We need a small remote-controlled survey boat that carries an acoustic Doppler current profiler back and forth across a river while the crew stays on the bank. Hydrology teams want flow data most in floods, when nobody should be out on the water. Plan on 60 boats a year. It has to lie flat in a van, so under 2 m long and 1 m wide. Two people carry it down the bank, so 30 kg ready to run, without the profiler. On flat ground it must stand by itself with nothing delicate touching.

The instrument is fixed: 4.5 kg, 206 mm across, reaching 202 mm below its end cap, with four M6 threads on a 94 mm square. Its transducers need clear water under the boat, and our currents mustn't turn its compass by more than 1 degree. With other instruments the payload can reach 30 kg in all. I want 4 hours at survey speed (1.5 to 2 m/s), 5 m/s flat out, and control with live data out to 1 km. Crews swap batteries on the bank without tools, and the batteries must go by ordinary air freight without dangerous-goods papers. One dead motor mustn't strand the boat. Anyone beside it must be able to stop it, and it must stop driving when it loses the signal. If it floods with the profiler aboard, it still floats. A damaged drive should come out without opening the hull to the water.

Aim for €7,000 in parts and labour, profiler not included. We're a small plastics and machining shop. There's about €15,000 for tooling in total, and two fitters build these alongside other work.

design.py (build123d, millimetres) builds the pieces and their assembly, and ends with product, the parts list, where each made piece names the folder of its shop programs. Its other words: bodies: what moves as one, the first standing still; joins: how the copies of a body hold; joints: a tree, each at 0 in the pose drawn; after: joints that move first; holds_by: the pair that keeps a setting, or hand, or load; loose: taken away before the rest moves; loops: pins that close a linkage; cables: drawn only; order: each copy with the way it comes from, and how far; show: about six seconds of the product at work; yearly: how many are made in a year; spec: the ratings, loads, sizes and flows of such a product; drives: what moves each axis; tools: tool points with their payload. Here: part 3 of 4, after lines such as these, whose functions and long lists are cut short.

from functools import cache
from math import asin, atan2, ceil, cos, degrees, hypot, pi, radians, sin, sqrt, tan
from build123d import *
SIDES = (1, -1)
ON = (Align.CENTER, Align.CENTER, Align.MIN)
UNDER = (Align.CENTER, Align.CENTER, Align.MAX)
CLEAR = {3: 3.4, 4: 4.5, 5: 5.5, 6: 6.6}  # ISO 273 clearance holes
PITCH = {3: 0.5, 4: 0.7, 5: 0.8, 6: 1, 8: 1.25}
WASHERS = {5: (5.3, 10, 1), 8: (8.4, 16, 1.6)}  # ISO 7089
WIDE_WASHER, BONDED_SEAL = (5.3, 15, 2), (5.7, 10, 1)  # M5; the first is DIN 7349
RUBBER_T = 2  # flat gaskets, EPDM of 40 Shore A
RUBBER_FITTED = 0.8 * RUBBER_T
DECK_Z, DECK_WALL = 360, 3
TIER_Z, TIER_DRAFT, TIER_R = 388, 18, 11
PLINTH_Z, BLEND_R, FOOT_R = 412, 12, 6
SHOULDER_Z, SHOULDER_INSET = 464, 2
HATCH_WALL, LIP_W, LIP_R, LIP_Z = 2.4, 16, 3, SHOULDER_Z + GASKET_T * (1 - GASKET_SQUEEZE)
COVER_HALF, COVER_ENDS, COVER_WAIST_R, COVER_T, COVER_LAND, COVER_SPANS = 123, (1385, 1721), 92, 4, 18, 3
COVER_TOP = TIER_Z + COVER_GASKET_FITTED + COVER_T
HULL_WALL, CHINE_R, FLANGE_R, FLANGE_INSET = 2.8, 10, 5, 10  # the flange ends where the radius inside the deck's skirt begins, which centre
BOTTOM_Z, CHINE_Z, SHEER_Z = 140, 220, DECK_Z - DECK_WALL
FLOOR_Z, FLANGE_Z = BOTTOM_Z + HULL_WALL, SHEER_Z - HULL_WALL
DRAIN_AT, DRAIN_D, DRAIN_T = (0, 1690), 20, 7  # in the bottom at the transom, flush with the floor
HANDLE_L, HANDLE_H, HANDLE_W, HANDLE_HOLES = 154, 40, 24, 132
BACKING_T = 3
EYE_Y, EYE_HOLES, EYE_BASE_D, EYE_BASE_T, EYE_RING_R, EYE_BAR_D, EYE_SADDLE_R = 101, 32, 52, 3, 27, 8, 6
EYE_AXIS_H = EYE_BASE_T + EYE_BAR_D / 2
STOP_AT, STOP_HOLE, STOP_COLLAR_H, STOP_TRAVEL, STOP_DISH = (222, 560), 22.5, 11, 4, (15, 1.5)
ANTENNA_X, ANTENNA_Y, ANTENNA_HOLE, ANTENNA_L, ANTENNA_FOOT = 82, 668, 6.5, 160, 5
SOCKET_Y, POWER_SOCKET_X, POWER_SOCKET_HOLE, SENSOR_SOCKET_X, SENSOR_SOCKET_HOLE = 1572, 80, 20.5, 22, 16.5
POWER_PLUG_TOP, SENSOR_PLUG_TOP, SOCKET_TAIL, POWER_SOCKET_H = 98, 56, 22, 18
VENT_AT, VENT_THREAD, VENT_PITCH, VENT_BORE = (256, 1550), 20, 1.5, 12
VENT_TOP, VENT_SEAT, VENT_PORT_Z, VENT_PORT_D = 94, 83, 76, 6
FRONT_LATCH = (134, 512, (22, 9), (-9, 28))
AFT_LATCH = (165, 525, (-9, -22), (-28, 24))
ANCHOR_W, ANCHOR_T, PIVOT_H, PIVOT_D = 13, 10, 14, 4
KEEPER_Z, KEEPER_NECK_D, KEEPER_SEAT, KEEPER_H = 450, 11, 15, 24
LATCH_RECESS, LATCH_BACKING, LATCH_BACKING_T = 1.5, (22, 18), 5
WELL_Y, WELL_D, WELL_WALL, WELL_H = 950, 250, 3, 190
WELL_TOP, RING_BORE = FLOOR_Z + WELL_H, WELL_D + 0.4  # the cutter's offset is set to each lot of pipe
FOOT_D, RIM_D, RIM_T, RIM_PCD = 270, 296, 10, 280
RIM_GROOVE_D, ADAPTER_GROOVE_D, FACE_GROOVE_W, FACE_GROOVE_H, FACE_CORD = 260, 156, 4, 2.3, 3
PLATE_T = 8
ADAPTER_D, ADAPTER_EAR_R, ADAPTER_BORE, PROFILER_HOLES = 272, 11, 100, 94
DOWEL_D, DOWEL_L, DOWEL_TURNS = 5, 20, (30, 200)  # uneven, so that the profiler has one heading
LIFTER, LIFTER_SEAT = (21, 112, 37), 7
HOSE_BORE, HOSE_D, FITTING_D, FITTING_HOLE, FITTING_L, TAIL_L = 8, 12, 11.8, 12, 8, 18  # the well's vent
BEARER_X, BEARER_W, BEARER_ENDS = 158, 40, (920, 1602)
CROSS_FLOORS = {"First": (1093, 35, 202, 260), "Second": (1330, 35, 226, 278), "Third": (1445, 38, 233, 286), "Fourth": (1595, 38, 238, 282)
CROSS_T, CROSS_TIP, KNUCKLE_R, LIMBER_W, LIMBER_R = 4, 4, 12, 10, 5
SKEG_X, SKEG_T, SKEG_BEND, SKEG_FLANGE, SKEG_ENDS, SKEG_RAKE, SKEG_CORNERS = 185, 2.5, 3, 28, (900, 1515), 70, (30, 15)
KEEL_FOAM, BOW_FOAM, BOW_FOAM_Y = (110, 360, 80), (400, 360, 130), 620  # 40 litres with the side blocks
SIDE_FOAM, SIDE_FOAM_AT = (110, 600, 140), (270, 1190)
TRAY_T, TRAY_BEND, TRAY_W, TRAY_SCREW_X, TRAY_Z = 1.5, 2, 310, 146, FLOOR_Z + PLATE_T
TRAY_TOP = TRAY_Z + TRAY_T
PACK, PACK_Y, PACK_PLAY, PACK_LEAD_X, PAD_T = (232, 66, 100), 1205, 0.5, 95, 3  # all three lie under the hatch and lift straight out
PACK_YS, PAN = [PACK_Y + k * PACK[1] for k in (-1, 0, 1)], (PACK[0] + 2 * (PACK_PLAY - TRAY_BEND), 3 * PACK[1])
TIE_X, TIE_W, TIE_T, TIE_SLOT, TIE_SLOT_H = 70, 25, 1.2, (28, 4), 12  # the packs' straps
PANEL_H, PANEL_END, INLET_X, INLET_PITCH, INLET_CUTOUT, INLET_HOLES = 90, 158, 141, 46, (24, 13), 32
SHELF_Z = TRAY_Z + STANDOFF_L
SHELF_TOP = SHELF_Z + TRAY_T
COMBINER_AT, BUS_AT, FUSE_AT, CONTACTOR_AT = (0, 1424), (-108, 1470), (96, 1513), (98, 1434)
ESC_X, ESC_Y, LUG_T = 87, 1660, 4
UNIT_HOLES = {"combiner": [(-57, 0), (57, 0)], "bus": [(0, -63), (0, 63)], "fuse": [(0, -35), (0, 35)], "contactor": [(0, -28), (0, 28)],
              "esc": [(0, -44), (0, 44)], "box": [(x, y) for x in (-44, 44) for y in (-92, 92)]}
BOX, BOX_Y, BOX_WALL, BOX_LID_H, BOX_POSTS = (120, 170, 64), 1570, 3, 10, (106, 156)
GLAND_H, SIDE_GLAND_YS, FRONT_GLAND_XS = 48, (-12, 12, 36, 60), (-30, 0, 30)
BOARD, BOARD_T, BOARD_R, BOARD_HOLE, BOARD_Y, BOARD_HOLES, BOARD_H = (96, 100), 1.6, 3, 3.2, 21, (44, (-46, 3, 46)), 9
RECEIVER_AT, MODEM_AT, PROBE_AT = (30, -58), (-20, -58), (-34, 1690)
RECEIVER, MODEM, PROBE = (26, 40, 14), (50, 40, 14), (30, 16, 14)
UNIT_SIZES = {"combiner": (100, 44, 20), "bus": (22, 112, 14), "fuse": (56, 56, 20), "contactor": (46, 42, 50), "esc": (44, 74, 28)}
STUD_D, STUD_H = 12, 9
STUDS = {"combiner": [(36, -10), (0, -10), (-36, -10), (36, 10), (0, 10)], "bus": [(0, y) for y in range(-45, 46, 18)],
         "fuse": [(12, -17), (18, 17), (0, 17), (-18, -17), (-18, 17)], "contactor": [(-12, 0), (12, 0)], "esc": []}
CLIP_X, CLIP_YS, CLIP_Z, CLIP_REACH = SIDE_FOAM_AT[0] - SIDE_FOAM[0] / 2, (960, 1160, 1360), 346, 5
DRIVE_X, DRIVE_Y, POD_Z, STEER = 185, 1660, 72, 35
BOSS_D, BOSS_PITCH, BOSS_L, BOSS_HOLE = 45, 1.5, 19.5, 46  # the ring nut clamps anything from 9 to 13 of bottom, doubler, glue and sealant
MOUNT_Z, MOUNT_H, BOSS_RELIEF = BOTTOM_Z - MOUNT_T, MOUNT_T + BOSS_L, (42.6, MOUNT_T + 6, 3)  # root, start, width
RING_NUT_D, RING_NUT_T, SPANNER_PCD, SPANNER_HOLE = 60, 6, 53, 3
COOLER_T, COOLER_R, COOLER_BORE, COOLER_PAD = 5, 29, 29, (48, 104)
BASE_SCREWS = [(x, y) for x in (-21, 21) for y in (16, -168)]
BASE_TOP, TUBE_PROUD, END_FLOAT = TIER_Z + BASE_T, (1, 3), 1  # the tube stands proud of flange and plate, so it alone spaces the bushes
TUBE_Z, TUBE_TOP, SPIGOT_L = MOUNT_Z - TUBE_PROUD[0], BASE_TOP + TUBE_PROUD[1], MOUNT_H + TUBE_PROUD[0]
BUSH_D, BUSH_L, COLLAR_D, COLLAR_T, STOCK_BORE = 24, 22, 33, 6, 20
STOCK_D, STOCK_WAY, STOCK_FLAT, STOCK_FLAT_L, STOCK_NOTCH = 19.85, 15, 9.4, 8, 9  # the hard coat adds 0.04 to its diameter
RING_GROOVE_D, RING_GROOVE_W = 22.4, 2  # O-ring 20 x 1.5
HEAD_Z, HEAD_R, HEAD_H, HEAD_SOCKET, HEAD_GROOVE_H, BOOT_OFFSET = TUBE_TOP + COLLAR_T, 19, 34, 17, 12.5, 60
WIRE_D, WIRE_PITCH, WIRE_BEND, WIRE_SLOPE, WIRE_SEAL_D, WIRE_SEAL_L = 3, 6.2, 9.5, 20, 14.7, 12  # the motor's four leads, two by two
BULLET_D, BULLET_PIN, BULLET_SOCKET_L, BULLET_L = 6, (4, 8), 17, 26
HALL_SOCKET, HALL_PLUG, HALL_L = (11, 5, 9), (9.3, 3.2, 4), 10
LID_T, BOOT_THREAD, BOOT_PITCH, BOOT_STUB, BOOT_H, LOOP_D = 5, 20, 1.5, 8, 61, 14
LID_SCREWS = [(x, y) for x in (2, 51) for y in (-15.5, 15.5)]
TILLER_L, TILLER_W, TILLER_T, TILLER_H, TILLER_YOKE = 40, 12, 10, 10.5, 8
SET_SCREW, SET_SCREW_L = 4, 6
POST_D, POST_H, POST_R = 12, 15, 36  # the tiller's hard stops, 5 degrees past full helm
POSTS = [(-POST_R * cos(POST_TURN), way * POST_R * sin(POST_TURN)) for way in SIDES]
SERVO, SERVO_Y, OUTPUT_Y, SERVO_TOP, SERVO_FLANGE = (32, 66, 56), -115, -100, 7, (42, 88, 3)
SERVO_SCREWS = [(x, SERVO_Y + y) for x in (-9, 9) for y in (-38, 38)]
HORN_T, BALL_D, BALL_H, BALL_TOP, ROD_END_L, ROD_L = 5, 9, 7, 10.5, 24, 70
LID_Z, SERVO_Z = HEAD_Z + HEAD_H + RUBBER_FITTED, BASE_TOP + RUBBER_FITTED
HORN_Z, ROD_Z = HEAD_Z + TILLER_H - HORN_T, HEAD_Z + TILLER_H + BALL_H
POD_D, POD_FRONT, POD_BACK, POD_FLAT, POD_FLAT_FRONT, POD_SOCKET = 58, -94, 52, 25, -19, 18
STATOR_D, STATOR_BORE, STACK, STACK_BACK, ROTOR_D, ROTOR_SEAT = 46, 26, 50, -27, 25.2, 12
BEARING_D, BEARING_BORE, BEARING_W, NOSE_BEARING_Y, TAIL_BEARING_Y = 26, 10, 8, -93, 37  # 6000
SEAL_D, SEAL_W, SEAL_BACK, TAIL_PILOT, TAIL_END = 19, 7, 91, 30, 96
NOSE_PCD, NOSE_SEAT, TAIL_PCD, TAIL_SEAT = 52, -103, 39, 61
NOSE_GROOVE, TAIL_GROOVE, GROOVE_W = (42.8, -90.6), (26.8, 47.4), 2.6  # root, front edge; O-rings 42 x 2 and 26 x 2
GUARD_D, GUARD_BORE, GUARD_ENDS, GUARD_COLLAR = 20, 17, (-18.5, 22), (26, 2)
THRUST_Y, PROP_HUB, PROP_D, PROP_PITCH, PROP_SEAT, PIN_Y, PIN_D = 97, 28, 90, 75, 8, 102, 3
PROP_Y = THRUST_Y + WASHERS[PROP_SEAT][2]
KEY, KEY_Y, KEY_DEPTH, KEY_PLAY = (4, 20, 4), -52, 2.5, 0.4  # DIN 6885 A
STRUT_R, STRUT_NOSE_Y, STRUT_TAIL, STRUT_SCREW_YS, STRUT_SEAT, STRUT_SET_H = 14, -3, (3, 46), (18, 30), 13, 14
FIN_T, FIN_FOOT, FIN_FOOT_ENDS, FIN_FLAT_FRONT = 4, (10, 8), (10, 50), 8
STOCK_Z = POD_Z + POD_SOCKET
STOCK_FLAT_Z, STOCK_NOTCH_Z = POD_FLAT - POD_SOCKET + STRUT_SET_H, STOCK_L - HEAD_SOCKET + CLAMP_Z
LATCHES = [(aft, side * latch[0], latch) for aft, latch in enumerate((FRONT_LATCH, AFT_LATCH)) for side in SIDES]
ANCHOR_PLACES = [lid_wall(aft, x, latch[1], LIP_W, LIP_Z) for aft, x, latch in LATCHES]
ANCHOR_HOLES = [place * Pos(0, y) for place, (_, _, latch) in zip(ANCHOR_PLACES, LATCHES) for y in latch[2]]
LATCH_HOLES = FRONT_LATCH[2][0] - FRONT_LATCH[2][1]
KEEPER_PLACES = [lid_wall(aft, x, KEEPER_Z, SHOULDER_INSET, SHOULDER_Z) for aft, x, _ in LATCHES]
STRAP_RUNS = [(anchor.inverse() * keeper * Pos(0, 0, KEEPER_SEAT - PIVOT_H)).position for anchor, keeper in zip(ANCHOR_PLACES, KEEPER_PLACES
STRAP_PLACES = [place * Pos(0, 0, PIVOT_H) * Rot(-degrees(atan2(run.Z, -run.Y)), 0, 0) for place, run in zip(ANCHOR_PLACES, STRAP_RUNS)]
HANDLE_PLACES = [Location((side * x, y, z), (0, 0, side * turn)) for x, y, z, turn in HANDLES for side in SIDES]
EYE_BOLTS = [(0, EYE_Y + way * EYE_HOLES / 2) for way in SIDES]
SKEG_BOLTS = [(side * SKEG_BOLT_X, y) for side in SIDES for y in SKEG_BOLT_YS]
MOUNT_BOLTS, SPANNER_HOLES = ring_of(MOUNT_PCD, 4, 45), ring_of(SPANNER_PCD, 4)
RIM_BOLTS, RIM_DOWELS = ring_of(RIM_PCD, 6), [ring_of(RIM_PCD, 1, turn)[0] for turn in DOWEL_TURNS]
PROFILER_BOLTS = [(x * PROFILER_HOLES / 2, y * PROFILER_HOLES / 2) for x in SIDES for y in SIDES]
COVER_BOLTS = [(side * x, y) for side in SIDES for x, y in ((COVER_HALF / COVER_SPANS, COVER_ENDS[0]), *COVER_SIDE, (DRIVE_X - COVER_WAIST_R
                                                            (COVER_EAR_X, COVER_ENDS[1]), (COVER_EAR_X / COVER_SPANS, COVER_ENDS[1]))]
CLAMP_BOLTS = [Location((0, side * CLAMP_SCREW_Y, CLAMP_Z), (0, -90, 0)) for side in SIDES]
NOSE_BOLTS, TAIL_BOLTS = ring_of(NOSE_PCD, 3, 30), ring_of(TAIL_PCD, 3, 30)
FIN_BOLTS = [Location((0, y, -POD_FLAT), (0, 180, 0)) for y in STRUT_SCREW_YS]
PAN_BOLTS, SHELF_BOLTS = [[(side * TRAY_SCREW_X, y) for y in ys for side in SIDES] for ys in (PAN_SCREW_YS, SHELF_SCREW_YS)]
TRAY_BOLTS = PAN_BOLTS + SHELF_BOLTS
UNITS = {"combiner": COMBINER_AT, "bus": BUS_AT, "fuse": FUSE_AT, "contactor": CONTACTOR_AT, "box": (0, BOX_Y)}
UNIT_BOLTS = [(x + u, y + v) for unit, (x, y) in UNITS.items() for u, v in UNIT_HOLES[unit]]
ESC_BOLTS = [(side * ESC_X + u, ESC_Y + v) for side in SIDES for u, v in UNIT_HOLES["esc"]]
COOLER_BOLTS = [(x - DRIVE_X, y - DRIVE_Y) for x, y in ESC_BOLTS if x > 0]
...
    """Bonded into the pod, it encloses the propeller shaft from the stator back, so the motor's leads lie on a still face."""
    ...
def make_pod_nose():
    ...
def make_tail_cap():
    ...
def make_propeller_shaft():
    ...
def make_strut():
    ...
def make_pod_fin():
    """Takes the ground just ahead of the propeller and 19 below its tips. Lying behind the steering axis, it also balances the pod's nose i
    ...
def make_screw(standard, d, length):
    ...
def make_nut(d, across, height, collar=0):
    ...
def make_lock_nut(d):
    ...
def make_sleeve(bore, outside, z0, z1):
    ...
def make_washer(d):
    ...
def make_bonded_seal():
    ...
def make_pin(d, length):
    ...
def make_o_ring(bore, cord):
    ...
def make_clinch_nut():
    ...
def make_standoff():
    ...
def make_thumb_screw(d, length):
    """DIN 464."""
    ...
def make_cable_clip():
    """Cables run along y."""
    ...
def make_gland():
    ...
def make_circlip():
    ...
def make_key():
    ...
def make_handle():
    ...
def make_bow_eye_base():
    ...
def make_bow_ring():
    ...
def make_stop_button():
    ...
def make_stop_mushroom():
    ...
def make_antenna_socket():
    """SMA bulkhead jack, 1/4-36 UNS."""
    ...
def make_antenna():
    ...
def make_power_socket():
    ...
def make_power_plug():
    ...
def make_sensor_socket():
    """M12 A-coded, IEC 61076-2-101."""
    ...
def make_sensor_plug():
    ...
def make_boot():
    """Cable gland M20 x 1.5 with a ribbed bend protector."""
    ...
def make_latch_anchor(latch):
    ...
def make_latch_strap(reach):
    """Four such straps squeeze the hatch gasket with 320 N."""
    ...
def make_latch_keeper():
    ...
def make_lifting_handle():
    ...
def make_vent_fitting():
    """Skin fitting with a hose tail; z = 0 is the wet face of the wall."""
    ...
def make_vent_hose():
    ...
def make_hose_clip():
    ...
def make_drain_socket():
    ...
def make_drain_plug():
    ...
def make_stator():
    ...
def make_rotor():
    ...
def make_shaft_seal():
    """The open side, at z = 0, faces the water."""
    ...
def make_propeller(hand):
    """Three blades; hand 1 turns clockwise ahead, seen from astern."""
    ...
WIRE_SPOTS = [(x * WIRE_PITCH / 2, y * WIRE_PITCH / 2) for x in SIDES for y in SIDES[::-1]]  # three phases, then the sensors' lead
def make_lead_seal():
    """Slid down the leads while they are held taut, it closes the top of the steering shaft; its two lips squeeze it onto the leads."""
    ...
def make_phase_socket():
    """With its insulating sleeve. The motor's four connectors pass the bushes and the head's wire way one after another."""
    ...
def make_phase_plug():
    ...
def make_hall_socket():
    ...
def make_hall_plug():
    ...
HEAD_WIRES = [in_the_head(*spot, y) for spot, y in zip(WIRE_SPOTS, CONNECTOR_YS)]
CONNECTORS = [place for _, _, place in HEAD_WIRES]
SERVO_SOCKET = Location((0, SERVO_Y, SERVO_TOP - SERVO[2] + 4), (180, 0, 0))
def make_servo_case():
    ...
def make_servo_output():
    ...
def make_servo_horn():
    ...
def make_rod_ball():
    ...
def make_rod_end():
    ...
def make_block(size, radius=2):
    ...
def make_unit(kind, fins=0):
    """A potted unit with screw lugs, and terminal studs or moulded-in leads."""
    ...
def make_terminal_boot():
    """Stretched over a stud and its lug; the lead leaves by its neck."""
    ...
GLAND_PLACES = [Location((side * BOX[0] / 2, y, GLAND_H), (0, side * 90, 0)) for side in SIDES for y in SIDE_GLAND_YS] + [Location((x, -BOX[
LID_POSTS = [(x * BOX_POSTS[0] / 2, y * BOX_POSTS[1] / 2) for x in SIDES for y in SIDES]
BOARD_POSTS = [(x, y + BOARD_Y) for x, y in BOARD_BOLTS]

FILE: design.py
def make_box():
    with BuildPart() as box:
        add(make_block(BOX, 6))
        with Locations((0, 0, BOX_WALL)):
            add(make_block((BOX[0] - 2 * BOX_WALL, BOX[1] - 2 * BOX_WALL, BOX[2]), 3), mode=Mode.SUBTRACT)
        with BuildSketch():
            for x, y in UNIT_HOLES["box"]:
                SlotCenterPoint((x, 0.94 * y), (x, y), 12)
            Rectangle(BOX[0], BOX[1] - 2, mode=Mode.SUBTRACT)
            with Locations(*UNIT_HOLES["box"]):
                Circle(CLEAR[4] / 2, mode=Mode.SUBTRACT)
        extrude(amount=LUG_T)
        for spots, d, top, thread, depth in ((LID_POSTS, 11, BOX[2], 4, 10), (BOARD_POSTS, 7, BOARD_H, 3, 6)):
            with Locations(*[(x, y, top) for x, y in spots]):
                Cylinder(d / 2, top - 1, align=UNDER)
                Hole(thread / 2, depth)
        with Locations(*GLAND_PLACES):
            Hole(12.2 / 2, BOX_WALL + 1)
    return box.part


def make_box_lid():
    with BuildPart() as lid:
        add(make_block((*BOX[:2], BOX_LID_H), 6))
        add(make_block((BOX[0] - 2 * BOX_WALL, BOX[1] - 2 * BOX_WALL, BOX_LID_H - BOX_WALL), 3), mode=Mode.SUBTRACT)
        with Locations(*LID_POSTS):
            Cylinder(11 / 2, BOX_LID_H, align=ON)
            Hole(CLEAR[4] / 2)
    return lid.part


def make_battery_pack():
    """Twenty D cells of 162 g and a fuse, three by seven, in a sleeve with a carrying loop."""
    with BuildPart() as pack:
        Box(*PACK, align=ON)
        fillet(pack.edges(), 6)
        with Locations((PACK_LEAD_X, 0, PACK[2])):
            Box(14, 20, 12, align=ON)
        with BuildSketch(Plane.XZ):
            with Locations((0, PACK[2])):
                Ellipse(50, 26)
                Ellipse(48, 24, mode=Mode.SUBTRACT)
        extrude(amount=TIE_W / 2, both=True)
    return pack.part


def make_battery_strap():
    """Under the tray, in through the slots of its lips, and over all three packs."""
    lip, top = PAN[1] / 2 + TRAY_BEND + TRAY_T, TRAY_T + PAD_T + PACK[2]
    with BuildPart() as strap:
        for grown, mode in ((TIE_T, Mode.ADD), (0, Mode.SUBTRACT)):
            with BuildSketch(Plane.YZ) as loop:
                slot = TIE_SLOT_H - TIE_SLOT[1] / 2 + grown
                side = [(lip + grown, -grown), (lip + grown, slot), (PAN[1] / 2 + grown, slot), (PAN[1] / 2 + grown, top + grown)]
                Polygon(*side, *[(-y, z) for y, z in side[::-1]], align=None)
                fillet([v for v in loop.vertices() if abs(v.Y - slot) > 1], TRAY_BEND + TRAY_T + grown)
            extrude(amount=TIE_W / 2, both=True, mode=mode)
    return strap.part


def make_battery_inlet():
    """XT90 panel plug; z = 0 is the underside of its shelf."""
    with BuildPart() as inlet:
        add(make_block((42, 16, 4), 4))
        with Locations((0, 0, -TRAY_T)):
            add(make_block((INLET_CUTOUT[0] - 1, INLET_CUTOUT[1] - 1, 20 + TRAY_T), 1))
            add(make_block((20, 9, 12), 1), mode=Mode.SUBTRACT)
        with GridLocations(INLET_HOLES, 0, 2, 1):
            Hole(3 / 2)
    return inlet.part


def make_battery_plug():
    with BuildPart() as plug:
        with Locations((0, 0, -TRAY_T)):
            add(make_block((20.04, 9.04, 12), 1))
        with Locations((0, 0, -TRAY_T - 24)):
            add(make_block((22, 11, 24), 2))
    return plug.part


PROFILER_TOP = 46


def make_profiler():
    """Four-beam Doppler profiler; z = 0 is its end cap."""
    with BuildPart() as profiler:
        add(turned([(0, PROFILER_TOP), (14, PROFILER_TOP), (22, 30), (22, 0), (176, 0), (176, -14), (164, -14), (164, -132), (206, -144), (206, -172), (150, -186), (0, -192)]))
        with Locations(*[Rot(0, 0, 90 * k) * Location((58, 0, -190), (0, -20, 0)) for k in range(4)]):
            Cylinder(72 / 2, 30, align=ON)
        with Locations(*PROFILER_BOLTS):
            Hole(6 / 2, 12)
    return profiler.part


# ---------------------------------------------------------------- assembly

AXES = [Pos(side * DRIVE_X, DRIVE_Y) for side in SIDES]
PODS = [axis * Pos(0, 0, POD_Z) for axis in AXES]
SERVOS = [axis * Pos(0, 0, SERVO_Z) for axis in AXES]
HEADS = [axis * Pos(0, 0, HEAD_Z) for axis in AXES]
BALLS = [axis * Pos(-TILLER_L, y, ROD_Z - BALL_H) for axis in AXES for y in (0, OUTPUT_Y)]
RODS = [axis * Pos(-TILLER_L, 0, ROD_Z) for axis in AXES]
BUSHES = [axis * place for axis in AXES for place in (Location((0, 0, TUBE_Z), (180, 0, 0)), Pos(0, 0, TUBE_TOP))]
CROSS_PLACES = [Location((0, y + CROSS_T / 2, FLOOR_Z), (90, 0, 0)) for y, *_ in CROSS_FLOORS.values()]
WELL, BOX_PLACE = Pos(0, WELL_Y), Pos(0, BOX_Y, SHELF_TOP)
INLETS = [Location(Plane((INLET_X, PACK_Y + k * INLET_PITCH, TRAY_Z + PANEL_H - TRAY_T), x_dir=(0, 1, 0), z_dir=(0, 0, -1))) for k in (-1, 0, 1)]
ANTENNAS = [Pos(side * ANTENNA_X, ANTENNA_Y, PLINTH_Z) for side in SIDES]
POWER_SOCKETS, SENSOR_SOCKETS = [[Pos(side * x, SOCKET_Y, COVER_TOP) for side in SIDES] for x in (POWER_SOCKET_X, SENSOR_SOCKET_X)]
STOP, VENT, EYE = Pos(*STOP_AT, TIER_Z), Pos(*VENT_AT, TIER_Z), Pos(0, EYE_Y, DECK_Z)
FLIP = Rot(180, 0, 0)
BELOW_DECK = Pos(0, 0, -DECK_WALL) * FLIP
BELOW_COVER, BELOW_BACKING = Pos(0, 0, -COVER_T) * FLIP, Pos(0, 0, BACKING_T)
DRAIN_PLACE = Pos(*DRAIN_AT, BOTTOM_Z) * FLIP
HANDLE_PLATES = [Pos(0, 0, -DECK_WALL - HULL_WALL - BACKING_T) * place for place in HANDLE_PLACES]
TERMINALS = [(kind, Pos(x + u, y + v, SHELF_TOP + UNIT_SIZES[kind][2])) for kind, (x, y) in UNITS.items() for u, v in STUDS.get(kind, [])]
COOLER_Z = MOUNT_Z + MOUNT_H
ESC_Z = COOLER_Z + COOLER_T
LATCH_PLATES = [place * Pos(0, sum(latch[2]) / 2, -HATCH_WALL) * FLIP for place, (_, _, latch) in zip(ANCHOR_PLACES, LATCHES)] + [place * Pos(0, -LATCH_HOLES / 2) * BELOW_DECK for place in KEEPER_PLACES]
CLIPS = [Location((side * CLIP_X, y, CLIP_Z), (0, -side * 90, 0)) for side in SIDES for y in CLIP_YS]


def aft(y):
    return Location((0, y, 0), (-90, 0, 0))


def spots(points, z, turn=Location()):
    return [Pos(x, y, z) * turn for x, y in points]


def copies(piece, places, within=(Location(),)):
    return [frame * place * piece for frame in within for place in places]


if __name__ == "__main__":
    cap, button, washer = (lambda d, l: make_screw("ISO4762", d, l)), (lambda d, l: make_screw("ISO7380", d, l)), make_washer
    reaches = [run.length for run in STRAP_RUNS]
    assembly = Compound(children=[
        Location() * make_hull(),  # Hull-1

        Location() * make_deck(),  # Deck-1
        Location() * make_hatch(),  # Hatch-1
        Pos(0, 0, SHOULDER_Z) * make_hatch_gasket(),  # Hatch gasket-1
        Pos(0, 0, TIER_Z - DECK_WALL - PLATE_T) * make_cover_frame(),  # Cover frame-1
        *copies(make_sleeve(4, 5, -5, 0), spots(COVER_BOLTS, TIER_Z - DECK_WALL)),  # Cover insert
        Pos(0, 0, TIER_Z) * make_cover_gasket(),  # Cover gasket-1
        Pos(0, 0, COVER_TOP - COVER_T) * make_stern_cover(),  # Stern cover-1
        *copies(button(4, 14), spots(COVER_BOLTS, COVER_TOP)),  # Cover screw
        *copies(make_stern_doubler(), [Pos(0, 0, FLOOR_Z)], AXES),  # Stern doubler
        *copies(make_bearer(), [Pos(BEARER_X, 0, FLOOR_Z), Location((-BEARER_X, 0, TRAY_Z), (0, 180, 0))]),  # Bearer
        *copies(make_sleeve(4, 5, -6, 0), spots(TRAY_BOLTS, TRAY_Z)),  # Bearer insert
        CROSS_PLACES[0] * make_first_cross_floor(),  # First cross floor-1
        CROSS_PLACES[1] * make_second_cross_floor(),  # Second cross floor-1
        CROSS_PLACES[2] * make_third_cross_floor(),  # Third cross floor-1
        CROSS_PLACES[3] * make_fourth_cross_floor(),  # Fourth cross floor-1
        Pos(0, 0, FLOOR_Z) * make_keelson(),  # Keelson-1
        Pos(SKEG_X, 0) * make_port_skeg(),  # Port skeg-1
        Pos(-SKEG_X, 0) * make_starboard_skeg(),  # Starboard skeg-1
        *copies(make_bonded_seal(), spots(SKEG_BOLTS, BOTTOM_Z - SKEG_T, FLIP)),  # Skeg sealing washer
        *copies(button(5, 30), spots(SKEG_BOLTS, BOTTOM_Z - SKEG_T - BONDED_SEAL[2], FLIP)),  # Skeg screw
        *copies(make_skeg_backing_plate(), spots(SKEG_BOLTS, TRAY_Z)),  # Skeg backing plate
        *copies(washer(5), spots(SKEG_BOLTS, TRAY_Z + BACKING_T)),  # Skeg washer
        *copies(make_lock_nut(5), spots(SKEG_BOLTS, TRAY_Z + BACKING_T + WASHERS[5][2])),  # Skeg nut
        Pos(0, BOW_FOAM_Y, FLOOR_Z) * make_block(KEEL_FOAM),  # Keel flotation foam-1
        Pos(0, BOW_FOAM_Y, FLOOR_Z + KEEL_FOAM[2]) * make_block(BOW_FOAM),  # Bow flotation foam-1
        *copies(make_block(SIDE_FOAM), [Pos(side * SIDE_FOAM_AT[0], SIDE_FOAM_AT[1], TIER_Z - DECK_WALL - SIDE_FOAM[2]) for side in SIDES]),  # Side flotation foam
        DRAIN_PLACE * make_drain_socket(),  # Drain socket-1
        DRAIN_PLACE * make_drain_plug(),  # Drain plug-1

        WELL * Pos(0, 0, FLOOR_Z) * make_well_tube(),  # Well tube-1
        WELL * Pos(0, 0, FLOOR_Z) * make_well_foot(),  # Well foot-1
        WELL * Pos(0, 0, WELL_TOP - RIM_T) * make_well_rim(),  # Well rim-1
        *copies(make_sleeve(5, 6, -8, 0), spots(RIM_BOLTS, WELL_TOP), [WELL]),  # Rim insert
        WELL * Pos(0, 0, WELL_TOP - FACE_GROOVE_H / 2) * make_o_ring(RIM_GROOVE_D - FACE_CORD, FACE_CORD),  # Well O-ring-1
        *copies(make_pin(DOWEL_D, DOWEL_L), spots(RIM_DOWELS, WELL_TOP - RIM_T), [WELL]),  # Rim dowel
        WELL * Pos(0, 0, WELL_TOP) * make_profiler_adapter(),  # Profiler adapter-1
        WELL * Pos(0, 0, WELL_TOP + FACE_GROOVE_H / 2) * make_o_ring(ADAPTER_GROOVE_D - FACE_CORD, FACE_CORD),  # Profiler O-ring-1
        *copies(make_thumb_screw(5, 16), spots(RIM_BOLTS, WELL_TOP + PLATE_T), [WELL]),  # Thumb screw
        *copies(make_vent_fitting(), HOSE_ENDS),  # Well vent fitting
        Location() * make_vent_hose(),  # Well vent hose-1
        *copies(make_hose_clip(), [Pos(0, 0, -FITTING_L - TAIL_L / 2)], HOSE_ENDS),  # Hose clip
        WELL * Pos(0, 0, WELL_TOP) * make_profiler(),  # Current profiler-1
        *copies(make_lifting_handle(), [Pos(side * PROFILER_HOLES / 2, 0, WELL_TOP + PLATE_T) for side in SIDES], [WELL]),  # Profiler handle
        *copies(cap(6, 25), spots(PROFILER_BOLTS, WELL_TOP + PLATE_T + LIFTER_SEAT), [WELL]),  # Profiler screw

        *copies(make_handle(), HANDLE_PLACES),  # Handle
        *copies(make_handle_backing_plate(), HANDLE_PLATES),  # Handle backing plate
        *copies(button(6, 20), spots([(0, way * HANDLE_HOLES / 2) for way in SIDES], 0, FLIP), HANDLE_PLATES[:2]),  # Front handle screw
        *copies(button(6, 20), spots([(0, way * HANDLE_HOLES / 2) for way in SIDES], 0, FLIP), HANDLE_PLATES[2:]),  # Aft handle screw
        EYE * make_bow_eye_base(),  # Bow eye base-1
        EYE * Pos(0, 0, EYE_AXIS_H) * make_bow_ring(),  # Bow ring-1
        EYE * BELOW_DECK * make_bow_backing_plate(),  # Bow backing plate-1
        *copies(make_screw("ISO10642", 5, 16), spots(EYE_BOLTS, DECK_Z + EYE_BASE_T)),  # Bow eye screw
        *copies(make_lock_nut(5), spots(EYE_BOLTS, SHEER_Z - BACKING_T, FLIP)),  # Bow eye nut
        STOP * make_stop_button(),  # Emergency stop button-1
        STOP * make_stop_mushroom(),  # Emergency stop mushroom-1
        STOP * BELOW_DECK * make_nut(22, 27, 5),  # Stop button nut-1
        *copies(make_antenna_socket(), ANTENNAS),  # Antenna socket
        *copies(make_nut(6.35, 10, 2.5), [BELOW_DECK], ANTENNAS),  # Antenna nut
        ANTENNAS[0] * Pos(0, 0, ANTENNA_FOOT) * make_antenna(),  # Control antenna-1
        ANTENNAS[1] * Pos(0, 0, ANTENNA_FOOT) * make_antenna(),  # Data antenna-1
        *copies(make_power_socket(), POWER_SOCKETS),  # Motor socket
        Pos(0, SOCKET_Y, COVER_TOP) * BELOW_COVER * make_socket_backing_plate(),  # Socket backing plate-1
        *copies(make_nut(20, 24, 5), [BELOW_BACKING], [*[socket * BELOW_COVER for socket in POWER_SOCKETS], VENT * BELOW_DECK]),  # Panel nut M20
        *copies(make_power_plug(), [Pos(0, 0, POWER_SOCKET_H)], POWER_SOCKETS),  # Motor plug
        *copies(make_sensor_socket(), SENSOR_SOCKETS),  # Sensor socket
        *copies(make_nut(16, 19, 4), [BELOW_COVER * BELOW_BACKING], SENSOR_SOCKETS),  # Panel nut M16
        *copies(make_sensor_plug(), SENSOR_SOCKETS),  # Sensor plug
        VENT * BELOW_DECK * make_vent_backing_plate(),  # Vent backing plate-1
        VENT * make_sleeve(VENT_THREAD + 0.2, 34, 0, RUBBER_T),  # Vent gasket-1
        VENT * Pos(0, 0, RUBBER_FITTED) * make_vent_stack(),  # Vent stack-1
        VENT * Pos(0, 0, RUBBER_FITTED + VENT_SEAT) * make_vent_cap(),  # Vent cap-1

        *copies(make_latch_anchor(FRONT_LATCH), ANCHOR_PLACES[:2]),  # Front latch anchor
        *copies(make_latch_anchor(AFT_LATCH), ANCHOR_PLACES[2:]),  # Aft latch anchor
        *copies(make_latch_strap(reaches[0]), STRAP_PLACES[:2]),  # Front latch strap
        *copies(make_latch_strap(reaches[2]), STRAP_PLACES[2:]),  # Aft latch strap
        *copies(make_latch_backing_plate(), LATCH_PLATES),  # Latch backing plate
        *copies(button(4, 16), [Pos(0, 0, ANCHOR_T - LATCH_RECESS)], ANCHOR_HOLES),  # Latch screw
        *copies(make_latch_keeper(), KEEPER_PLACES),  # Latch keeper
        *copies(button(4, 30), [Pos(0, 0, KEEPER_H - LATCH_RECESS)], KEEPER_PLACES),  # Keeper screw

        *copies(make_steering_tube(), [Pos(0, 0, TUBE_Z)], AXES),  # Steering tube
        *copies(make_tube_flange(), [Pos(0, 0, MOUNT_Z)], AXES),  # Tube flange
        *copies(make_flange_nut(), [Pos(0, 0, TRAY_Z)], AXES),  # Flange nut
        *copies(make_cooling_plate(), [AXES[0] * Pos(0, 0, COOLER_Z), AXES[1] * Location((0, 0, ESC_Z), (0, 180, 0))]),  # Cooling plate
        *copies(cap(4, 12), spots(MOUNT_BOLTS, ESC_Z), AXES),  # Flange screw
        *copies(make_steering_bush(), BUSHES),  # Steering bush
        *copies(make_o_ring(20, 1.5), [Pos(0, 0, COLLAR_T / 2)], BUSHES),  # Bush O-ring
        *copies(make_steering_plate(), [Pos(0, 0, TIER_Z)], AXES),  # Steering plate
        *copies(button(5, 20), spots(BASE_SCREWS, BASE_TOP), AXES),  # Plate screw
        *copies(make_sleeve(*WIDE_WASHER[:2], 0, WIDE_WASHER[2]), spots(BASE_SCREWS, TIER_Z, BELOW_DECK), AXES),  # Plate washer
        *copies(make_lock_nut(5), spots(BASE_SCREWS, TIER_Z - WIDE_WASHER[2], BELOW_DECK), AXES),  # Plate nut
        *copies(make_sleeve(WASHERS[5][0], POST_D, 0, POST_H), spots(POSTS, BASE_TOP), AXES),  # Tiller stop
        *copies(cap(5, 20), spots(POSTS, BASE_TOP + POST_H), AXES),  # Tiller stop screw
        *copies(make_servo_gasket(), [Pos(0, 0, BASE_TOP)], AXES),  # Servo gasket
        *copies(make_servo_case(), SERVOS),  # Steering servo
        *copies(button(4, 10), spots(SERVO_SCREWS, SERVO_FLANGE[2]), SERVOS),  # Servo screw with thread lock
        *copies(make_servo_output(), [Pos(0, OUTPUT_Y)], SERVOS),  # Servo output
        *copies(make_sensor_plug(), [SERVO_SOCKET], SERVOS),  # Servo plug
        *copies(make_servo_horn(), [Pos(0, OUTPUT_Y, HORN_Z)], AXES),  # Servo horn
        *copies(button(4, 8), [Pos(0, OUTPUT_Y, HORN_Z + HORN_T)], AXES),  # Horn screw with thread lock
        *copies(make_rod_ball(), BALLS),  # Rod end ball
        *copies(cap(4, 16), [Pos(0, 0, BALL_TOP)], BALLS),  # Rod end screw with thread lock
        *copies(make_rod_end(), [Rot(0, 0, 180), Pos(0, OUTPUT_Y)], RODS),  # Rod end
        *copies(make_sleeve(0, 4, -ROD_L, 0), [aft((OUTPUT_Y + ROD_L) / 2)], RODS),  # Push rod
        *copies(make_nut(4, 7, 3.2), [aft(-ROD_END_L) * FLIP, aft(OUTPUT_Y + ROD_END_L)], RODS),  # Rod nut

        *copies(make_steering_shaft(), [Pos(0, 0, STOCK_Z)], AXES),  # Steering shaft
        *copies(make_steering_head(), HEADS),  # Steering head
        *copies(make_o_ring(20, 1.5), [Pos(0, 0, HEAD_GROOVE_H + RING_GROOVE_W / 2)], HEADS),  # Head O-ring
        *copies(make_screw("ISO4026", SET_SCREW, SET_SCREW_L), [Location((0, -STOCK_FLAT - SET_SCREW_L, STOCK_Z + STOCK_FLAT_Z), (90, 0, 0))], AXES),  # Shaft set screw with thread lock
        *copies(make_tiller(), [Pos(0, 0, TILLER_H - TILLER_T)], HEADS),  # Tiller
        *copies(cap(4, 16), [place * Pos(0, 0, STOCK_NOTCH + TILLER_YOKE) for place in CLAMP_BOLTS], HEADS),  # Tiller screw with thread lock
        *copies(make_lead_seal(), [Pos(0, 0, HEAD_SOCKET)], HEADS),  # Lead seal
        *copies(make_phase_socket(), CONNECTORS[:3], HEADS),  # Phase socket
        *copies(make_phase_plug(), CONNECTORS[:3], HEADS),  # Phase plug
        *copies(make_hall_socket(), CONNECTORS[3:], HEADS),  # Hall socket
        *copies(make_hall_plug(), CONNECTORS[3:], HEADS),  # Hall plug
        *copies(make_head_gasket(), [Pos(0, 0, HEAD_H)], HEADS),  # Head gasket
        *copies(make_head_lid(), [Pos(0, 0, LID_Z)], AXES),  # Head lid
        *copies(cap(3, 12), spots(LID_SCREWS, LID_Z + LID_T), AXES),  # Head lid screw
        *copies(make_boot(), [Pos(BOOT_OFFSET, 0, LID_Z + LID_T)], AXES),  # Cable boot
        *copies(make_strut(), [Pos(0, 0, POD_FLAT)], PODS),  # Strut
        *copies(cap(4, 20), [Pos(0, y, POD_FLAT + STRUT_SEAT) for y in STRUT_SCREW_YS], PODS),  # Strut screw
        *copies(make_o_ring(20, 1.5), [Pos(0, 0, POD_FLAT - RING_GROOVE_W / 2)], PODS),  # Socket O-ring
        *copies(make_pod_body(), PODS),  # Pod body
        *copies(make_pod_fin(), PODS),  # Pod fin
        *copies(button(4, 14), [place * Pos(0, 0, FIN_FOOT[1]) for place in FIN_BOLTS], PODS),  # Fin screw with thread lock
        *copies(make_lead_guard(), PODS),  # Lead guard
        *copies(make_stator(), PODS),  # Motor stator
        *copies(make_pod_nose(), PODS),  # Pod nose
        *copies(make_o_ring(42, 2), [aft(NOSE_GROOVE[1] + GROOVE_W / 2)], PODS),  # Nose O-ring
        *copies(cap(3, 16), facing(NOSE_BOLTS, NOSE_SEAT, False), PODS),  # Nose screw
        *copies(make_tail_cap(), PODS),  # Tail cap
        *copies(make_o_ring(26, 2), [aft(TAIL_GROOVE[1] + GROOVE_W / 2)], PODS),  # Tail O-ring
        *copies(cap(3, 16), facing(TAIL_BOLTS, TAIL_SEAT, True), PODS),  # Tail screw
        *copies(make_shaft_seal(), [aft(y) * FLIP for y in (SEAL_BACK - SEAL_W, SEAL_BACK)], PODS),  # Shaft seal
        *copies(make_sleeve(15.1, BEARING_D, 0, BEARING_W), [aft(NOSE_BEARING_Y), aft(TAIL_BEARING_Y)], PODS),  # Bearing outer ring
        *copies(make_sleeve(BEARING_BORE, 15, 0, BEARING_W), [aft(NOSE_BEARING_Y), aft(TAIL_BEARING_Y)], PODS),  # Bearing inner ring
        *copies(make_propeller_shaft(), PODS),  # Propeller shaft
        *copies(make_key(), [Pos(0, KEY_Y, ROTOR_SEAT / 2 - KEY_DEPTH)], PODS),  # Rotor key
        *copies(make_rotor(), PODS),  # Motor rotor
        *copies(make_circlip(), [aft(TAIL_BEARING_Y + BEARING_W)], PODS),  # Circlip
        *copies(washer(8), [aft(THRUST_Y)], PODS),  # Thrust washer
        *copies(make_pin(PIN_D, 18), [Pos(0, PIN_Y, -9)], PODS),  # Drive pin
        PODS[0] * make_propeller(-1),  # Port propeller-1
        PODS[1] * make_propeller(1),  # Starboard propeller-1
        *copies(washer(8), [aft(PROP_Y + PROP_HUB)], PODS),  # Propeller washer
        *copies(make_lock_nut(8), [aft(PROP_Y + PROP_HUB + WASHERS[8][2])], PODS),  # Propeller nut

        Pos(0, PACK_Y, TRAY_Z) * make_battery_tray(),  # Battery tray-1
        *copies(make_standoff(), spots(SHELF_BOLTS, TRAY_Z)),  # Tray standoff
        Pos(0, 0, SHELF_Z) * make_equipment_tray(),  # Equipment tray-1
        *copies(button(4, 8), spots(PAN_BOLTS, TRAY_TOP) + spots(SHELF_BOLTS, SHELF_TOP)),  # Tray screw
        Pos(0, PACK_Y, TRAY_TOP) * make_battery_pad(),  # Battery pad-1
        *copies(make_battery_pack(), [Pos(0, y, TRAY_TOP + PAD_T) for y in PACK_YS]),  # Battery pack
        *copies(make_battery_strap(), [Pos(side * TIE_X, PACK_Y, TRAY_Z) for side in SIDES]),  # Battery strap
        *copies(make_battery_inlet(), INLETS),  # Battery inlet
        *copies(cap(3, 6), spots([(side * INLET_HOLES / 2, 0) for side in SIDES], -TRAY_T, FLIP), INLETS),  # Inlet screw
        *copies(make_battery_plug(), INLETS),  # Battery plug
        *copies(make_clinch_nut(), spots(UNIT_BOLTS, SHELF_Z, FLIP)),  # Clinch nut
        *copies(button(4, 8), spots(UNIT_BOLTS, SHELF_TOP + LUG_T) + spots(ESC_BOLTS, ESC_Z + LUG_T)),  # Unit screw
        Pos(*COMBINER_AT, SHELF_TOP) * make_unit("combiner"),  # Diode combiner-1
        Pos(*BUS_AT, SHELF_TOP) * make_unit("bus"),  # Negative bus bar-1
        Pos(*FUSE_AT, SHELF_TOP) * make_unit("fuse"),  # Fuse block-1
        Pos(*CONTACTOR_AT, SHELF_TOP) * make_unit("contactor"),  # Contactor-1
        *copies(make_terminal_boot(), [place for _, place in TERMINALS]),  # Terminal boot
        *copies(make_unit("esc", 4), [Pos(side * ESC_X, ESC_Y, ESC_Z) for side in SIDES]),  # Speed controller
        BOX_PLACE * make_box(),  # Electronics box-1
        BOX_PLACE * Pos(0, 0, BOX[2]) * make_box_lid(),  # Electronics box lid-1
        *copies(button(4, 16), spots(LID_POSTS, BOX[2] + BOX_LID_H), [BOX_PLACE]),  # Box lid screw
        *copies(make_gland(), GLAND_PLACES, [BOX_PLACE]),  # Box gland
        *copies(make_nut(12, 17, 5), [place * Pos(0, 0, -BOX_WALL) * FLIP for place in GLAND_PLACES], [BOX_PLACE]),  # Gland nut
        BOX_PLACE * Pos(0, BOARD_Y, BOARD_H) * make_control_board(),  # Control board-1
        *copies(cap(3, 6), spots(BOARD_POSTS, BOARD_H + BOARD_T), [BOX_PLACE]),  # Board screw
        BOX_PLACE * Pos(*RECEIVER_AT, BOX_WALL) * make_block(RECEIVER),  # Radio receiver-1
        BOX_PLACE * Pos(*MODEM_AT, BOX_WALL) * make_block(MODEM),  # Radio modem-1
        Pos(*PROBE_AT, FLOOR_Z) * make_block(PROBE),  # Bilge water sensor-1
        *copies(make_cable_clip(), CLIPS),  # Cable clip
    ])


# ---------------------------------------------------------------- cables

def lead(d, finish, corners, bodies=("hull",), radius=None):
    """A cable from corner to corner, with bends of 3.5 diameters, of radius, or of a list of radii. bodies: of each corner; the last holds for the rest."""
    points = [Vector(c) for c in corners]
    radii = radius if isinstance(radius, list) else [radius or 3.5 * d] * len(points)
    ways = [(b - a).normalized() for a, b in zip(points, points[1:])]
    body = lambda k: bodies[min(k, len(bodies) - 1)]
    through = [(body(0), points[0], ways[0])]
    for k, (before, after) in enumerate(zip(ways, ways[1:]), 1):
        run = radii[k - 1] * tan(radians(before.get_angle(after)) / 2)
        through += [(body(k), points[k] - before * run, before), (body(k), points[k] + after * run, after)]
    through.append((body(len(points)), points[-1], ways[-1]))
    kept = [step for step, following in zip(through, through[1:]) if (following[1] - step[1]).dot(step[2]) > 1] + through[-1:]
    return {"d": d, "finish": finish, "through": [[name, [round(v, 2) for v in at], [round(v, 3) for v in way]] for name, at, way in kept]}


def stud(kind, k):
    return [place.position for unit, place in TERMINALS if unit == kind][k] + (0, 0, STUD_H)


def over(point, height):
    return Vector(point.X, point.Y, SHELF_TOP + height)


def arch(d, finish, start, end, height):
    return lead(d, finish, [start, over(start, height), over(end, height), end], radius=3.1 * d)


def with_slack(start, end, height, reach, rise):
    """Up to a socket of the stern cover by a bight, which lets the cover be lifted and laid aside."""
    return [start, over(start, height), over(end - (0, reach, 0), height), over(end - (0, reach, 0), height + rise), over(end, height + rise), end]


def header(name):
    return Vector(HEADERS[name][0], BOX_Y + BOARD_Y + HEADERS[name][1], SHELF_TOP + BOARD_H + BOARD_T)


def out_of_box(name, reach):
    """From a header up, and out through the gland beside it."""
    start = header(name)
    return [start, over(start, GLAND_H), Vector(reach * (1 if start.X > 0 else -1), start.Y, SHELF_TOP + GLAND_H)]


RED, BLACK, BLUE, YELLOW, GREY = "red rubber", "black rubber", "blue rubber", "yellow plastic", "grey plastic"
NAMES = ("port", "starboard")
GLAND_Z, FRONT_RUN_Y = SHELF_TOP + GLAND_H, BOX_Y - BOX[1] / 2 - 40
BOOT_FOOT = LID_Z - HEAD_Z + LID_T - BOOT_STUB
IN_THE_POD, GUARD_RUN_Z = [(4.8, 2), (1.6, 4), (-4.8, 2), (-1.6, 4)], (GUARD_D + WIRE_D) / 2 + 0.3  # where each lead leaves the guard for the steering shaft
BREAKOUT_D, BREAKOUT_L = 16, 26
# The loops as they hang. Each is one round hybrid cable, on whose jacket the boot seals; a moulded, watertight Y parts it into motor lead and sensor lead
LOOPS = [dict(bend=74, hybrid=[(245, 1660, 548), (185, 1675, 585), (125, 1674, 578)], motor=[(62, 1672, 570), (72, 1600, 554), (80, 1572, 540)], sensor=[(70, 1668, 572), (30, 1615, 538), (-22, 1572, 498)]),
         dict(bend=60, hybrid=[(-125, 1660, 532), (-74, 1688, 575), (-25, 1692, 576)], motor=[(22, 1694, 575), (12, 1605, 566), (-80, 1572, 538)], sensor=[(10, 1688, 560), (40, 1605, 551), (22, 1572, 520)])]


def over_combiner(x, height):
    return over(Vector(x, COMBINER_AT[1]), height)

def battery_cables():
    """Each minus lead is tied along its plus lead, past combiner, contactor and fuses, so that their fields cancel at the profiler's compass"""
    found = []
    for k, (y, inlet) in enumerate(zip(PACK_YS, INLETS)):
        plus, minus, height = stud("combiner", k), stud("bus", 2 - k), 56 + 9 * k
        ends = [over(plus, height), plus], [over_combiner(plus.X - 18, height + 18), over(minus, 48 + 6 * k), minus]
        for n, (pole, finish) in enumerate(((-1, RED), (1, BLACK))):
            plug, tail = [inlet.position + (0, 5.5 * pole, z) for z in (TRAY_T + 24, -20)]
            level, turn = 4.7 * (2 * k + n) - 1, Vector(INLET_X, PACK_Y + 150 - 16 * k)
            found.append(arch(4.5, finish, Vector(PACK_LEAD_X, y + 3 * pole, TRAY_TOP + PAD_T + PACK[2] + 12), plug, 120))
            found.append(lead(4.5, finish, [tail, over(tail, level), over(turn, level), *ends[n]], radius=14))
    found += [arch(7.8, RED, stud("combiner", 3), stud("contactor", 0), 94), arch(7.8, RED, stud("contactor", 1), stud("fuse", 0), 94), arch(2.5, RED, stud("combiner", 4), stud("fuse", 3), 84)]
    for k, side in enumerate(SIDES):
        plus, minus = [Vector(side * ESC_X + 9 * pole, ESC_Y - 12, ESC_Z + UNIT_SIZES["esc"][2]) for pole in SIDES]
        start, outside, level, height = stud("bus", 4 + k), stud("contactor", 1).X + 10, 102 + 6 * k, 74 + 16 * k
        along_plus = [over(start, level - 22), over_combiner(-40, level), over_combiner(outside, level), over(Vector(outside, stud("fuse", 1).Y - 14 * k), height), over(minus, height)]
        found += [arch(5.5, RED, stud("fuse", 1 + k), plus, 66 + 18 * k), lead(5.5, BLACK, [start, *along_plus, minus], radius=17.5)]
    return found


def drive_cables(k):
    side, name, loop = SIDES[k], NAMES[k], LOOPS[k]
    drive, pod, head, found = name + " drive", PODS[k].position, HEADS[k].position, []
    for (u, v), (x, y), (radius, corner, place), finish, length in zip(IN_THE_POD, WIRE_SPOTS, HEAD_WIRES, (RED, BLACK, BLUE, YELLOW), (BULLET_L,) * 3 + (HALL_L,)):
        up_the_shaft = [pod + (u, STACK_BACK + 7.5, GUARD_RUN_Z), pod + (u, v, GUARD_RUN_Z), head + (x, y, HEAD_SOCKET - 2 * WIRE_SEAL_L)]
        found.append(lead(WIRE_D, finish, [*up_the_shaft, head + corner, head + place.position], [drive], [WIRE_BEND, WIRE_BEND, radius]))
        trough = corner + (BOOT_OFFSET, 0, -BOOT_OFFSET * tan(radians(WIRE_SLOPE)))
        found.append(lead(WIRE_D, finish, [head + (place * Pos(0, 0, length)).position, head + trough, head + (BOOT_OFFSET + x, y, BOOT_FOOT)], [drive], 2 * WIRE_BEND + WIRE_PITCH - radius))
    before, fork = map(Vector, loop["hybrid"][-2:])
    power, sensor = POWER_SOCKETS[k].position, SENSOR_SOCKETS[1 - k].position
    found.append(lead(LOOP_D, BLACK, [head + (BOOT_OFFSET, 0, BOOT_FOOT), *loop["hybrid"]], [drive, drive, "hull"], loop["bend"]))
    found.append(lead(BREAKOUT_D, BLACK, [fork + (fork - before).normalized() * way * BREAKOUT_L / 2 for way in (-1, 1)]))
    found.append(lead(9, BLACK, [fork, *loop["motor"], power + (0, 0, POWER_SOCKET_H + POWER_PLUG_TOP - 8)], radius=30))
    found.append(lead(5, YELLOW, [fork, *loop["sensor"], sensor + (0, 0, SENSOR_PLUG_TOP - 6)], radius=35))
    esc, tail = Vector(side * ESC_X, ESC_Y, ESC_Z + UNIT_SIZES["esc"][2]), Vector(0, 0, SOCKET_TAIL)
    found.append(lead(9, BLACK, with_slack(esc + (0, 22, 0), power - tail, 107, 90, 55), radius=27.5))
    found.append(lead(4.5, YELLOW, with_slack(esc + (-side * 13, 22, 0), sensor - tail, 122 + 10 * k, 90, 40)))
    signal, run, plug = out_of_box(name + " esc", ESC_X + 16), out_of_box(name + " servo", DRIVE_X), (SERVOS[k] * SERVO_SOCKET * Pos(0, 0, SENSOR_PLUG_TOP - 6)).position
    found.append(lead(4, GREY, [*signal, (signal[-1].X, signal[-1].Y, esc.Z)]))
    found.append(lead(4.8, BLACK, [*run, over(plug, GLAND_H), plug]))
    return found


def in_clips(side, level, end=CLIP_YS[0] - 80):
    """Forward through the clips on a side flotation block; level: 1 the upper place, -1 the lower."""
    return [(side * (CLIP_X - CLIP_REACH), y, CLIP_Z + 4 * level) for y in (CLIP_YS[-1] + 50, end)]


def box_cables():
    supply, coil, data, probe = out_of_box("supply", 102), out_of_box("coil", 140), out_of_box("profiler", 125), out_of_box("probe", 135)
    fork, stop, crown, low = over(supply[-1], 76), header("stop"), WELL_TOP + PROFILER_TOP, CLIP_Z - 4
    coil_end, probe_end = Vector(CONTACTOR_AT[0] + UNIT_SIZES["contactor"][0] / 2, CONTACTOR_AT[1], SHELF_TOP + 38), Vector(*PROBE_AT, FLOOR_Z + PROBE[2])
    found = [lead(5, BLACK, [*supply, fork]),
             *[lead(2.5, finish, [fork, over(fork, height), over(end, height), end]) for finish, end, height in ((RED, stud("fuse", 4), 94), (BLACK, stud("bus", 3), 99))],
             lead(4, GREY, [*coil, (coil[-1].X, coil_end.Y, coil_end.Z), coil_end]),
             lead(5, BLACK, [*data, over(data[-1], 130), *in_clips(-1, -1, CLIP_YS[1] - 40), (-150, 1040, crown + 35), (0, WELL_Y, crown + 35), (0, WELL_Y, crown)]),
             lead(3.5, GREY, [*probe, over(probe[-1], 76), over(Vector(probe[-1].X, probe_end.Y), 76), over(probe_end, 76), probe_end]),
             lead(4, GREY, [stop, over(stop, GLAND_H), (0, FRONT_RUN_Y, GLAND_Z), (0, FRONT_RUN_Y, 305), *in_clips(1, -1), (STOP_AT[0], 800, low + 12), (*STOP_AT, low), (*STOP_AT, TIER_Z - 28)])]
    for side, name, (x, y), size in zip(SIDES, ("receiver", "modem"), (RECEIVER_AT, MODEM_AT), (RECEIVER, MODEM)):
        top, gland = SHELF_TOP + BOX_WALL + size[2], FRONT_GLAND_XS[1 + side]
        found.append(arch(2.5, GREY, Vector(x, BOX_Y + y + 14, top), header(name), 36))
        found.append(lead(5, BLACK, [(gland, BOX_Y + y, top), (gland, BOX_Y + y, GLAND_Z), (gland, FRONT_RUN_Y, GLAND_Z), (gland, FRONT_RUN_Y, 325), *in_clips(side, 1), (side * 170, 800, 370),
                                     (side * ANTENNA_X, ANTENNA_Y, 370), (side * ANTENNA_X, ANTENNA_Y, PLINTH_Z - 18)]))
    return found


# ---------------------------------------------------------------- product

def named(piece, count=1, group=0):
    """The names of count copies; group says which set of that many."""
    return [f"{piece}-{group * count + k + 1}" for k in range(count)]


def put(piece, count=1, way=(0, 0, 1), travel=40, group=0):
    return {"put": named(piece, count, group), "from": list(way), "travel": travel}


def made(folder, material, finish, **more):
    return {"folder": folder, "material": material, "finish": finish, **more}


def bought(name, finish, grams, *threads, **more):
    return {"bought": name, "finish": finish, "grams": grams, **({"threads": list(threads)} if threads else {}), **more}


def stainless(name):
    return {"bought": name, "material": "stainless steel 316", "finish": "stainless steel"}


def thread(male, d, pitch, z0, z1, at=(0, 0)):
    return {"male": male, "d": d, "pitch": pitch, "from": [*at, z0], "to": [*at, z1]}


def thread_at(place, d, pitch, depth):
    return {"male": False, "d": d, "pitch": pitch, "from": list(place.position), "to": list((place * Pos(0, 0, -depth)).position)}


def outward(place):
    return tuple(round(v, 4) for v in place.z_axis.direction)


ORANGE, ALUMINIUM, ANODISED = "#fa4218 plastic", "aluminium 6061-T6", "black anodised aluminium"
SHELL = "ABS"  # impact- and UV-resistant sheet, with a weather cap on its outer face
UP, DOWN, AFT, FORWARD = (0, 0, 1), (0, 0, -1), (0, 1, 0), (0, -1, 0)
SERVO_NAME = "waterproof flange-mounted servo 7.4 V 4.9 N m, 5 A at stall, steel gears 300:1, with potentiometer and M12 socket"
MOTOR_NAME = "frameless brushless motor 24 V 650 W 5500 rpm, 46 x 50, with Hall sensors and a winding thermistor"
BEARING_NAME = "deep groove ball bearing 6000-2RS, 10 x 26 x 8, stainless"
STOP_NAME = "emergency stop switch 22 mm IP67 with panel gasket, mushroom head, latching, normally closed"
BOX_NAME = "polycarbonate enclosure 170 x 120 x 74 IP67 with brass inserts, lid gasket and vent membrane"

PIECES = {
    "Hull": made("hull", SHELL, ORANGE), "Deck": made("deck", SHELL, ORANGE), "Hatch": made("hatch", SHELL, ORANGE),
    "Hatch gasket": made("hatch_gasket", "foam", "black foam"),  # soft closed-cell EPDM, 20 kPa as fitted
    "Stern cover": made("stern_cover", SHELL, ORANGE), "Cover gasket": made("cover_gasket", "foam", "black foam"), "Cover frame": made("cover_frame", "ABS", "light grey plastic"),
    "Stern doubler": made("stern_doubler", "ABS", "light grey plastic"),
    "Bearer": made("bearer", "ABS", "light grey plastic"), "Keelson": made("keelson", "ABS", "light grey plastic"),
    **{name + " cross floor": made(name.lower() + "_cross_floor", "ABS", "light grey plastic") for name in CROSS_FLOORS},
    "Port skeg": made("port_skeg", "aluminium 5052-H32", ANODISED), "Starboard skeg": made("starboard_skeg", "aluminium 5052-H32", ANODISED),
    "Well tube": made("well_tube", "ABS", "dark grey plastic"), "Well foot": made("well_foot", "ABS", "light grey plastic"), "Well rim": made("well_rim", "ABS", "light grey plastic"),
    "Profiler adapter": made("profiler_adapter", "ABS", "light grey plastic"),
    "Handle backing plate": made("handle_backing_plate", "aluminium 5052-H32", "anodised aluminium"),
    "Bow backing plate": made("bow_backing_plate", "aluminium 5052-H32", "anodised aluminium"),
    "Latch backing plate": made("latch_backing_plate", "aluminium 5052-H32", "anodised aluminium", threads=[thread(False, 4, 0.7, 0, LATCH_BACKING_T, (0, way * LATCH_HOLES / 2)) for way in SIDES]),
    "Skeg backing plate": made("skeg_backing_plate", "aluminium 5052-H32", "anodised aluminium"),
    "Socket backing plate": made("socket_backing_plate", "aluminium 5052-H32", "anodised aluminium"),
    "Vent backing plate": made("vent_backing_plate", "aluminium 5052-H32", "anodised aluminium"),
    "Vent stack": made("vent_stack", "acetal (POM)", "black plastic", threads=[thread(True, VENT_THREAD, VENT_PITCH, -14, -3), thread(True, VENT_THREAD, VENT_PITCH, VENT_SEAT + 3, VENT_TOP)]),
    "Vent cap": made("vent_cap", "acetal (POM)", "black plastic", threads=[thread(False, VENT_THREAD, VENT_PITCH, 0, 12)]),
    "Battery tray": made("battery_tray", "aluminium 5052-H32", ANODISED), "Equipment tray": made("equipment_tray", "aluminium 5052-H32", ANODISED),
    "Battery pad": made("battery_pad", "foam", "black foam"),
    "Control board": made("control_board", "FR4", "green"),
    "Steering tube": made("steering_tube", ALUMINIUM, ANODISED),
    "Tube flange": made("tube_flange", ALUMINIUM, ANODISED, threads=[thread(True, BOSS_D, BOSS_PITCH, sum(BOSS_RELIEF[1:]), MOUNT_H)]),
    "Flange nut": made("flange_nut", ALUMINIUM, "anodised aluminium", threads=[thread(False, BOSS_D, BOSS_PITCH, 0, RING_NUT_T)]),
    "Cooling plate": made("cooling_plate", ALUMINIUM, "anodised aluminium", threads=[thread(False, 4, 0.7, 0, COOLER_T, at) for at in COOLER_BOLTS]),
    "Steering bush": made("steering_bush", "acetal (POM)", "white plastic"),
    "Steering plate": made("steering_plate", ALUMINIUM, ANODISED),
    "Steering shaft": made("steering_shaft", ALUMINIUM, ANODISED), "Tiller": made("tiller", ALUMINIUM, ANODISED),
    "Steering head": made("steering_head", ALUMINIUM, ANODISED), "Head lid": made("head_lid", ALUMINIUM, ANODISED),
    "Head gasket": made("head_gasket", "rubber EPDM", "black rubber"), "Servo gasket": made("servo_gasket", "rubber EPDM", "black rubber"),
    "Strut": made("strut", ALUMINIUM, ANODISED), "Pod body": made("pod_body", ALUMINIUM, ANODISED), "Lead guard": made("lead_guard", ALUMINIUM, "anodised aluminium"),
    "Pod nose": made("pod_nose", ALUMINIUM, ANODISED), "Tail cap": made("tail_cap", ALUMINIUM, ANODISED), "Pod fin": made("pod_fin", ALUMINIUM, ANODISED),
    "Propeller shaft": made("propeller_shaft", "stainless steel 316", "stainless steel"),

    # Screws in metal threads are set with thread lock; those that pass through ABS or polycarbonate have a nylon patch, which doesn't craze them
    **{piece: stainless(size) for piece, size in {
        "Skeg screw": "ISO7380 M5x30", "Skeg washer": "ISO7089 M5", "Skeg nut": "ISO7040 M5", "Cover screw": "ISO7380 M4x14", "Rim dowel": "ISO2338 5x20", "Profiler screw": "ISO4762 M6x25",
        "Front handle screw": "ISO7380 M6x20", "Aft handle screw": "ISO7380 M6x20", "Bow eye screw": "ISO10642 M5x16", "Bow eye nut": "ISO7040 M5",
        "Latch screw": "ISO7380 M4x16", "Keeper screw": "ISO7380 M4x30", "Flange screw": "ISO4762 M4x12", "Plate screw": "ISO7380 M5x20", "Plate nut": "ISO7040 M5", "Tiller stop screw": "ISO4762 M5x20",
        "Servo screw with thread lock": "ISO7380 M4x10", "Horn screw with thread lock": "ISO7380 M4x8", "Rod end screw with thread lock": "ISO4762 M4x16", "Push rod": "ROD M4x70", "Rod nut": "ISO4032 M4",
        "Shaft set screw with thread lock": "ISO4026 M4x6", "Head lid screw": "ISO4762 M3x12", "Strut screw": "ISO4762 M4x20", "Nose screw": "ISO4762 M3x16", "Tail screw": "ISO4762 M3x16",
        "Tiller screw with thread lock": "ISO4762 M4x16", "Fin screw with thread lock": "ISO7380 M4x14",
        "Drive pin": "ISO2338 3x18", "Thrust washer": "ISO7089 M8", "Propeller washer": "ISO7089 M8", "Propeller nut": "ISO7040 M8", "Tray screw": "ISO7380 M4x8", "Inlet screw": "ISO4762 M3x6",
        "Clinch nut": "CLINCH M4", "Unit screw": "ISO7380 M4x8", "Box lid screw": "ISO7380 M4x16", "Board screw": "ISO4762 M3x6"}.items()},
    "Bearer insert": {"bought": "INSERT M4x6"}, "Cover insert": {"bought": "INSERT M4x5"}, "Rim insert": {"bought": "INSERT M5x8"}, "Box gland": {"bought": "GLAND M12"},
    "Bearing outer ring": bought(BEARING_NAME, "steel", 13), "Bearing inner ring": bought(BEARING_NAME, "steel", 6),
    **{piece: {"bought": "ORING " + size, "material": "rubber EPDM"} for piece, size in {
        "Well O-ring": "257x3", "Profiler O-ring": "153x3", "Bush O-ring": "20x1.5", "Socket O-ring": "20x1.5", "Head O-ring": "20x1.5", "Nose O-ring": "42x2", "Tail O-ring": "26x2"}.items()},
    **{place + " flotation foam": bought(f"buoyancy block {w} x {l} x {h}, closed-cell expanded polystyrene 20 kg/m3", "white plastic", ceil(w * l * h * 20e-6), material="expanded polystyrene")
       for place, (w, l, h) in (("Keel", KEEL_FOAM), ("Bow", BOW_FOAM), ("Side", SIDE_FOAM))},
    "Thumb screw": bought("knurled thumb screw DIN 464 M5 x 16, A4", "stainless steel", 17, thread(True, 5, PITCH[5], 0, -16), material="stainless steel 316"),
    "Skeg sealing washer": bought("bonded sealing washer M5, A4 ring with EPDM lip", "stainless steel", 0.4, material="stainless steel 316"),
    "Plate washer": bought("heavy washer DIN 7349 M5, A4", "stainless steel", 2.5, material="stainless steel 316"),
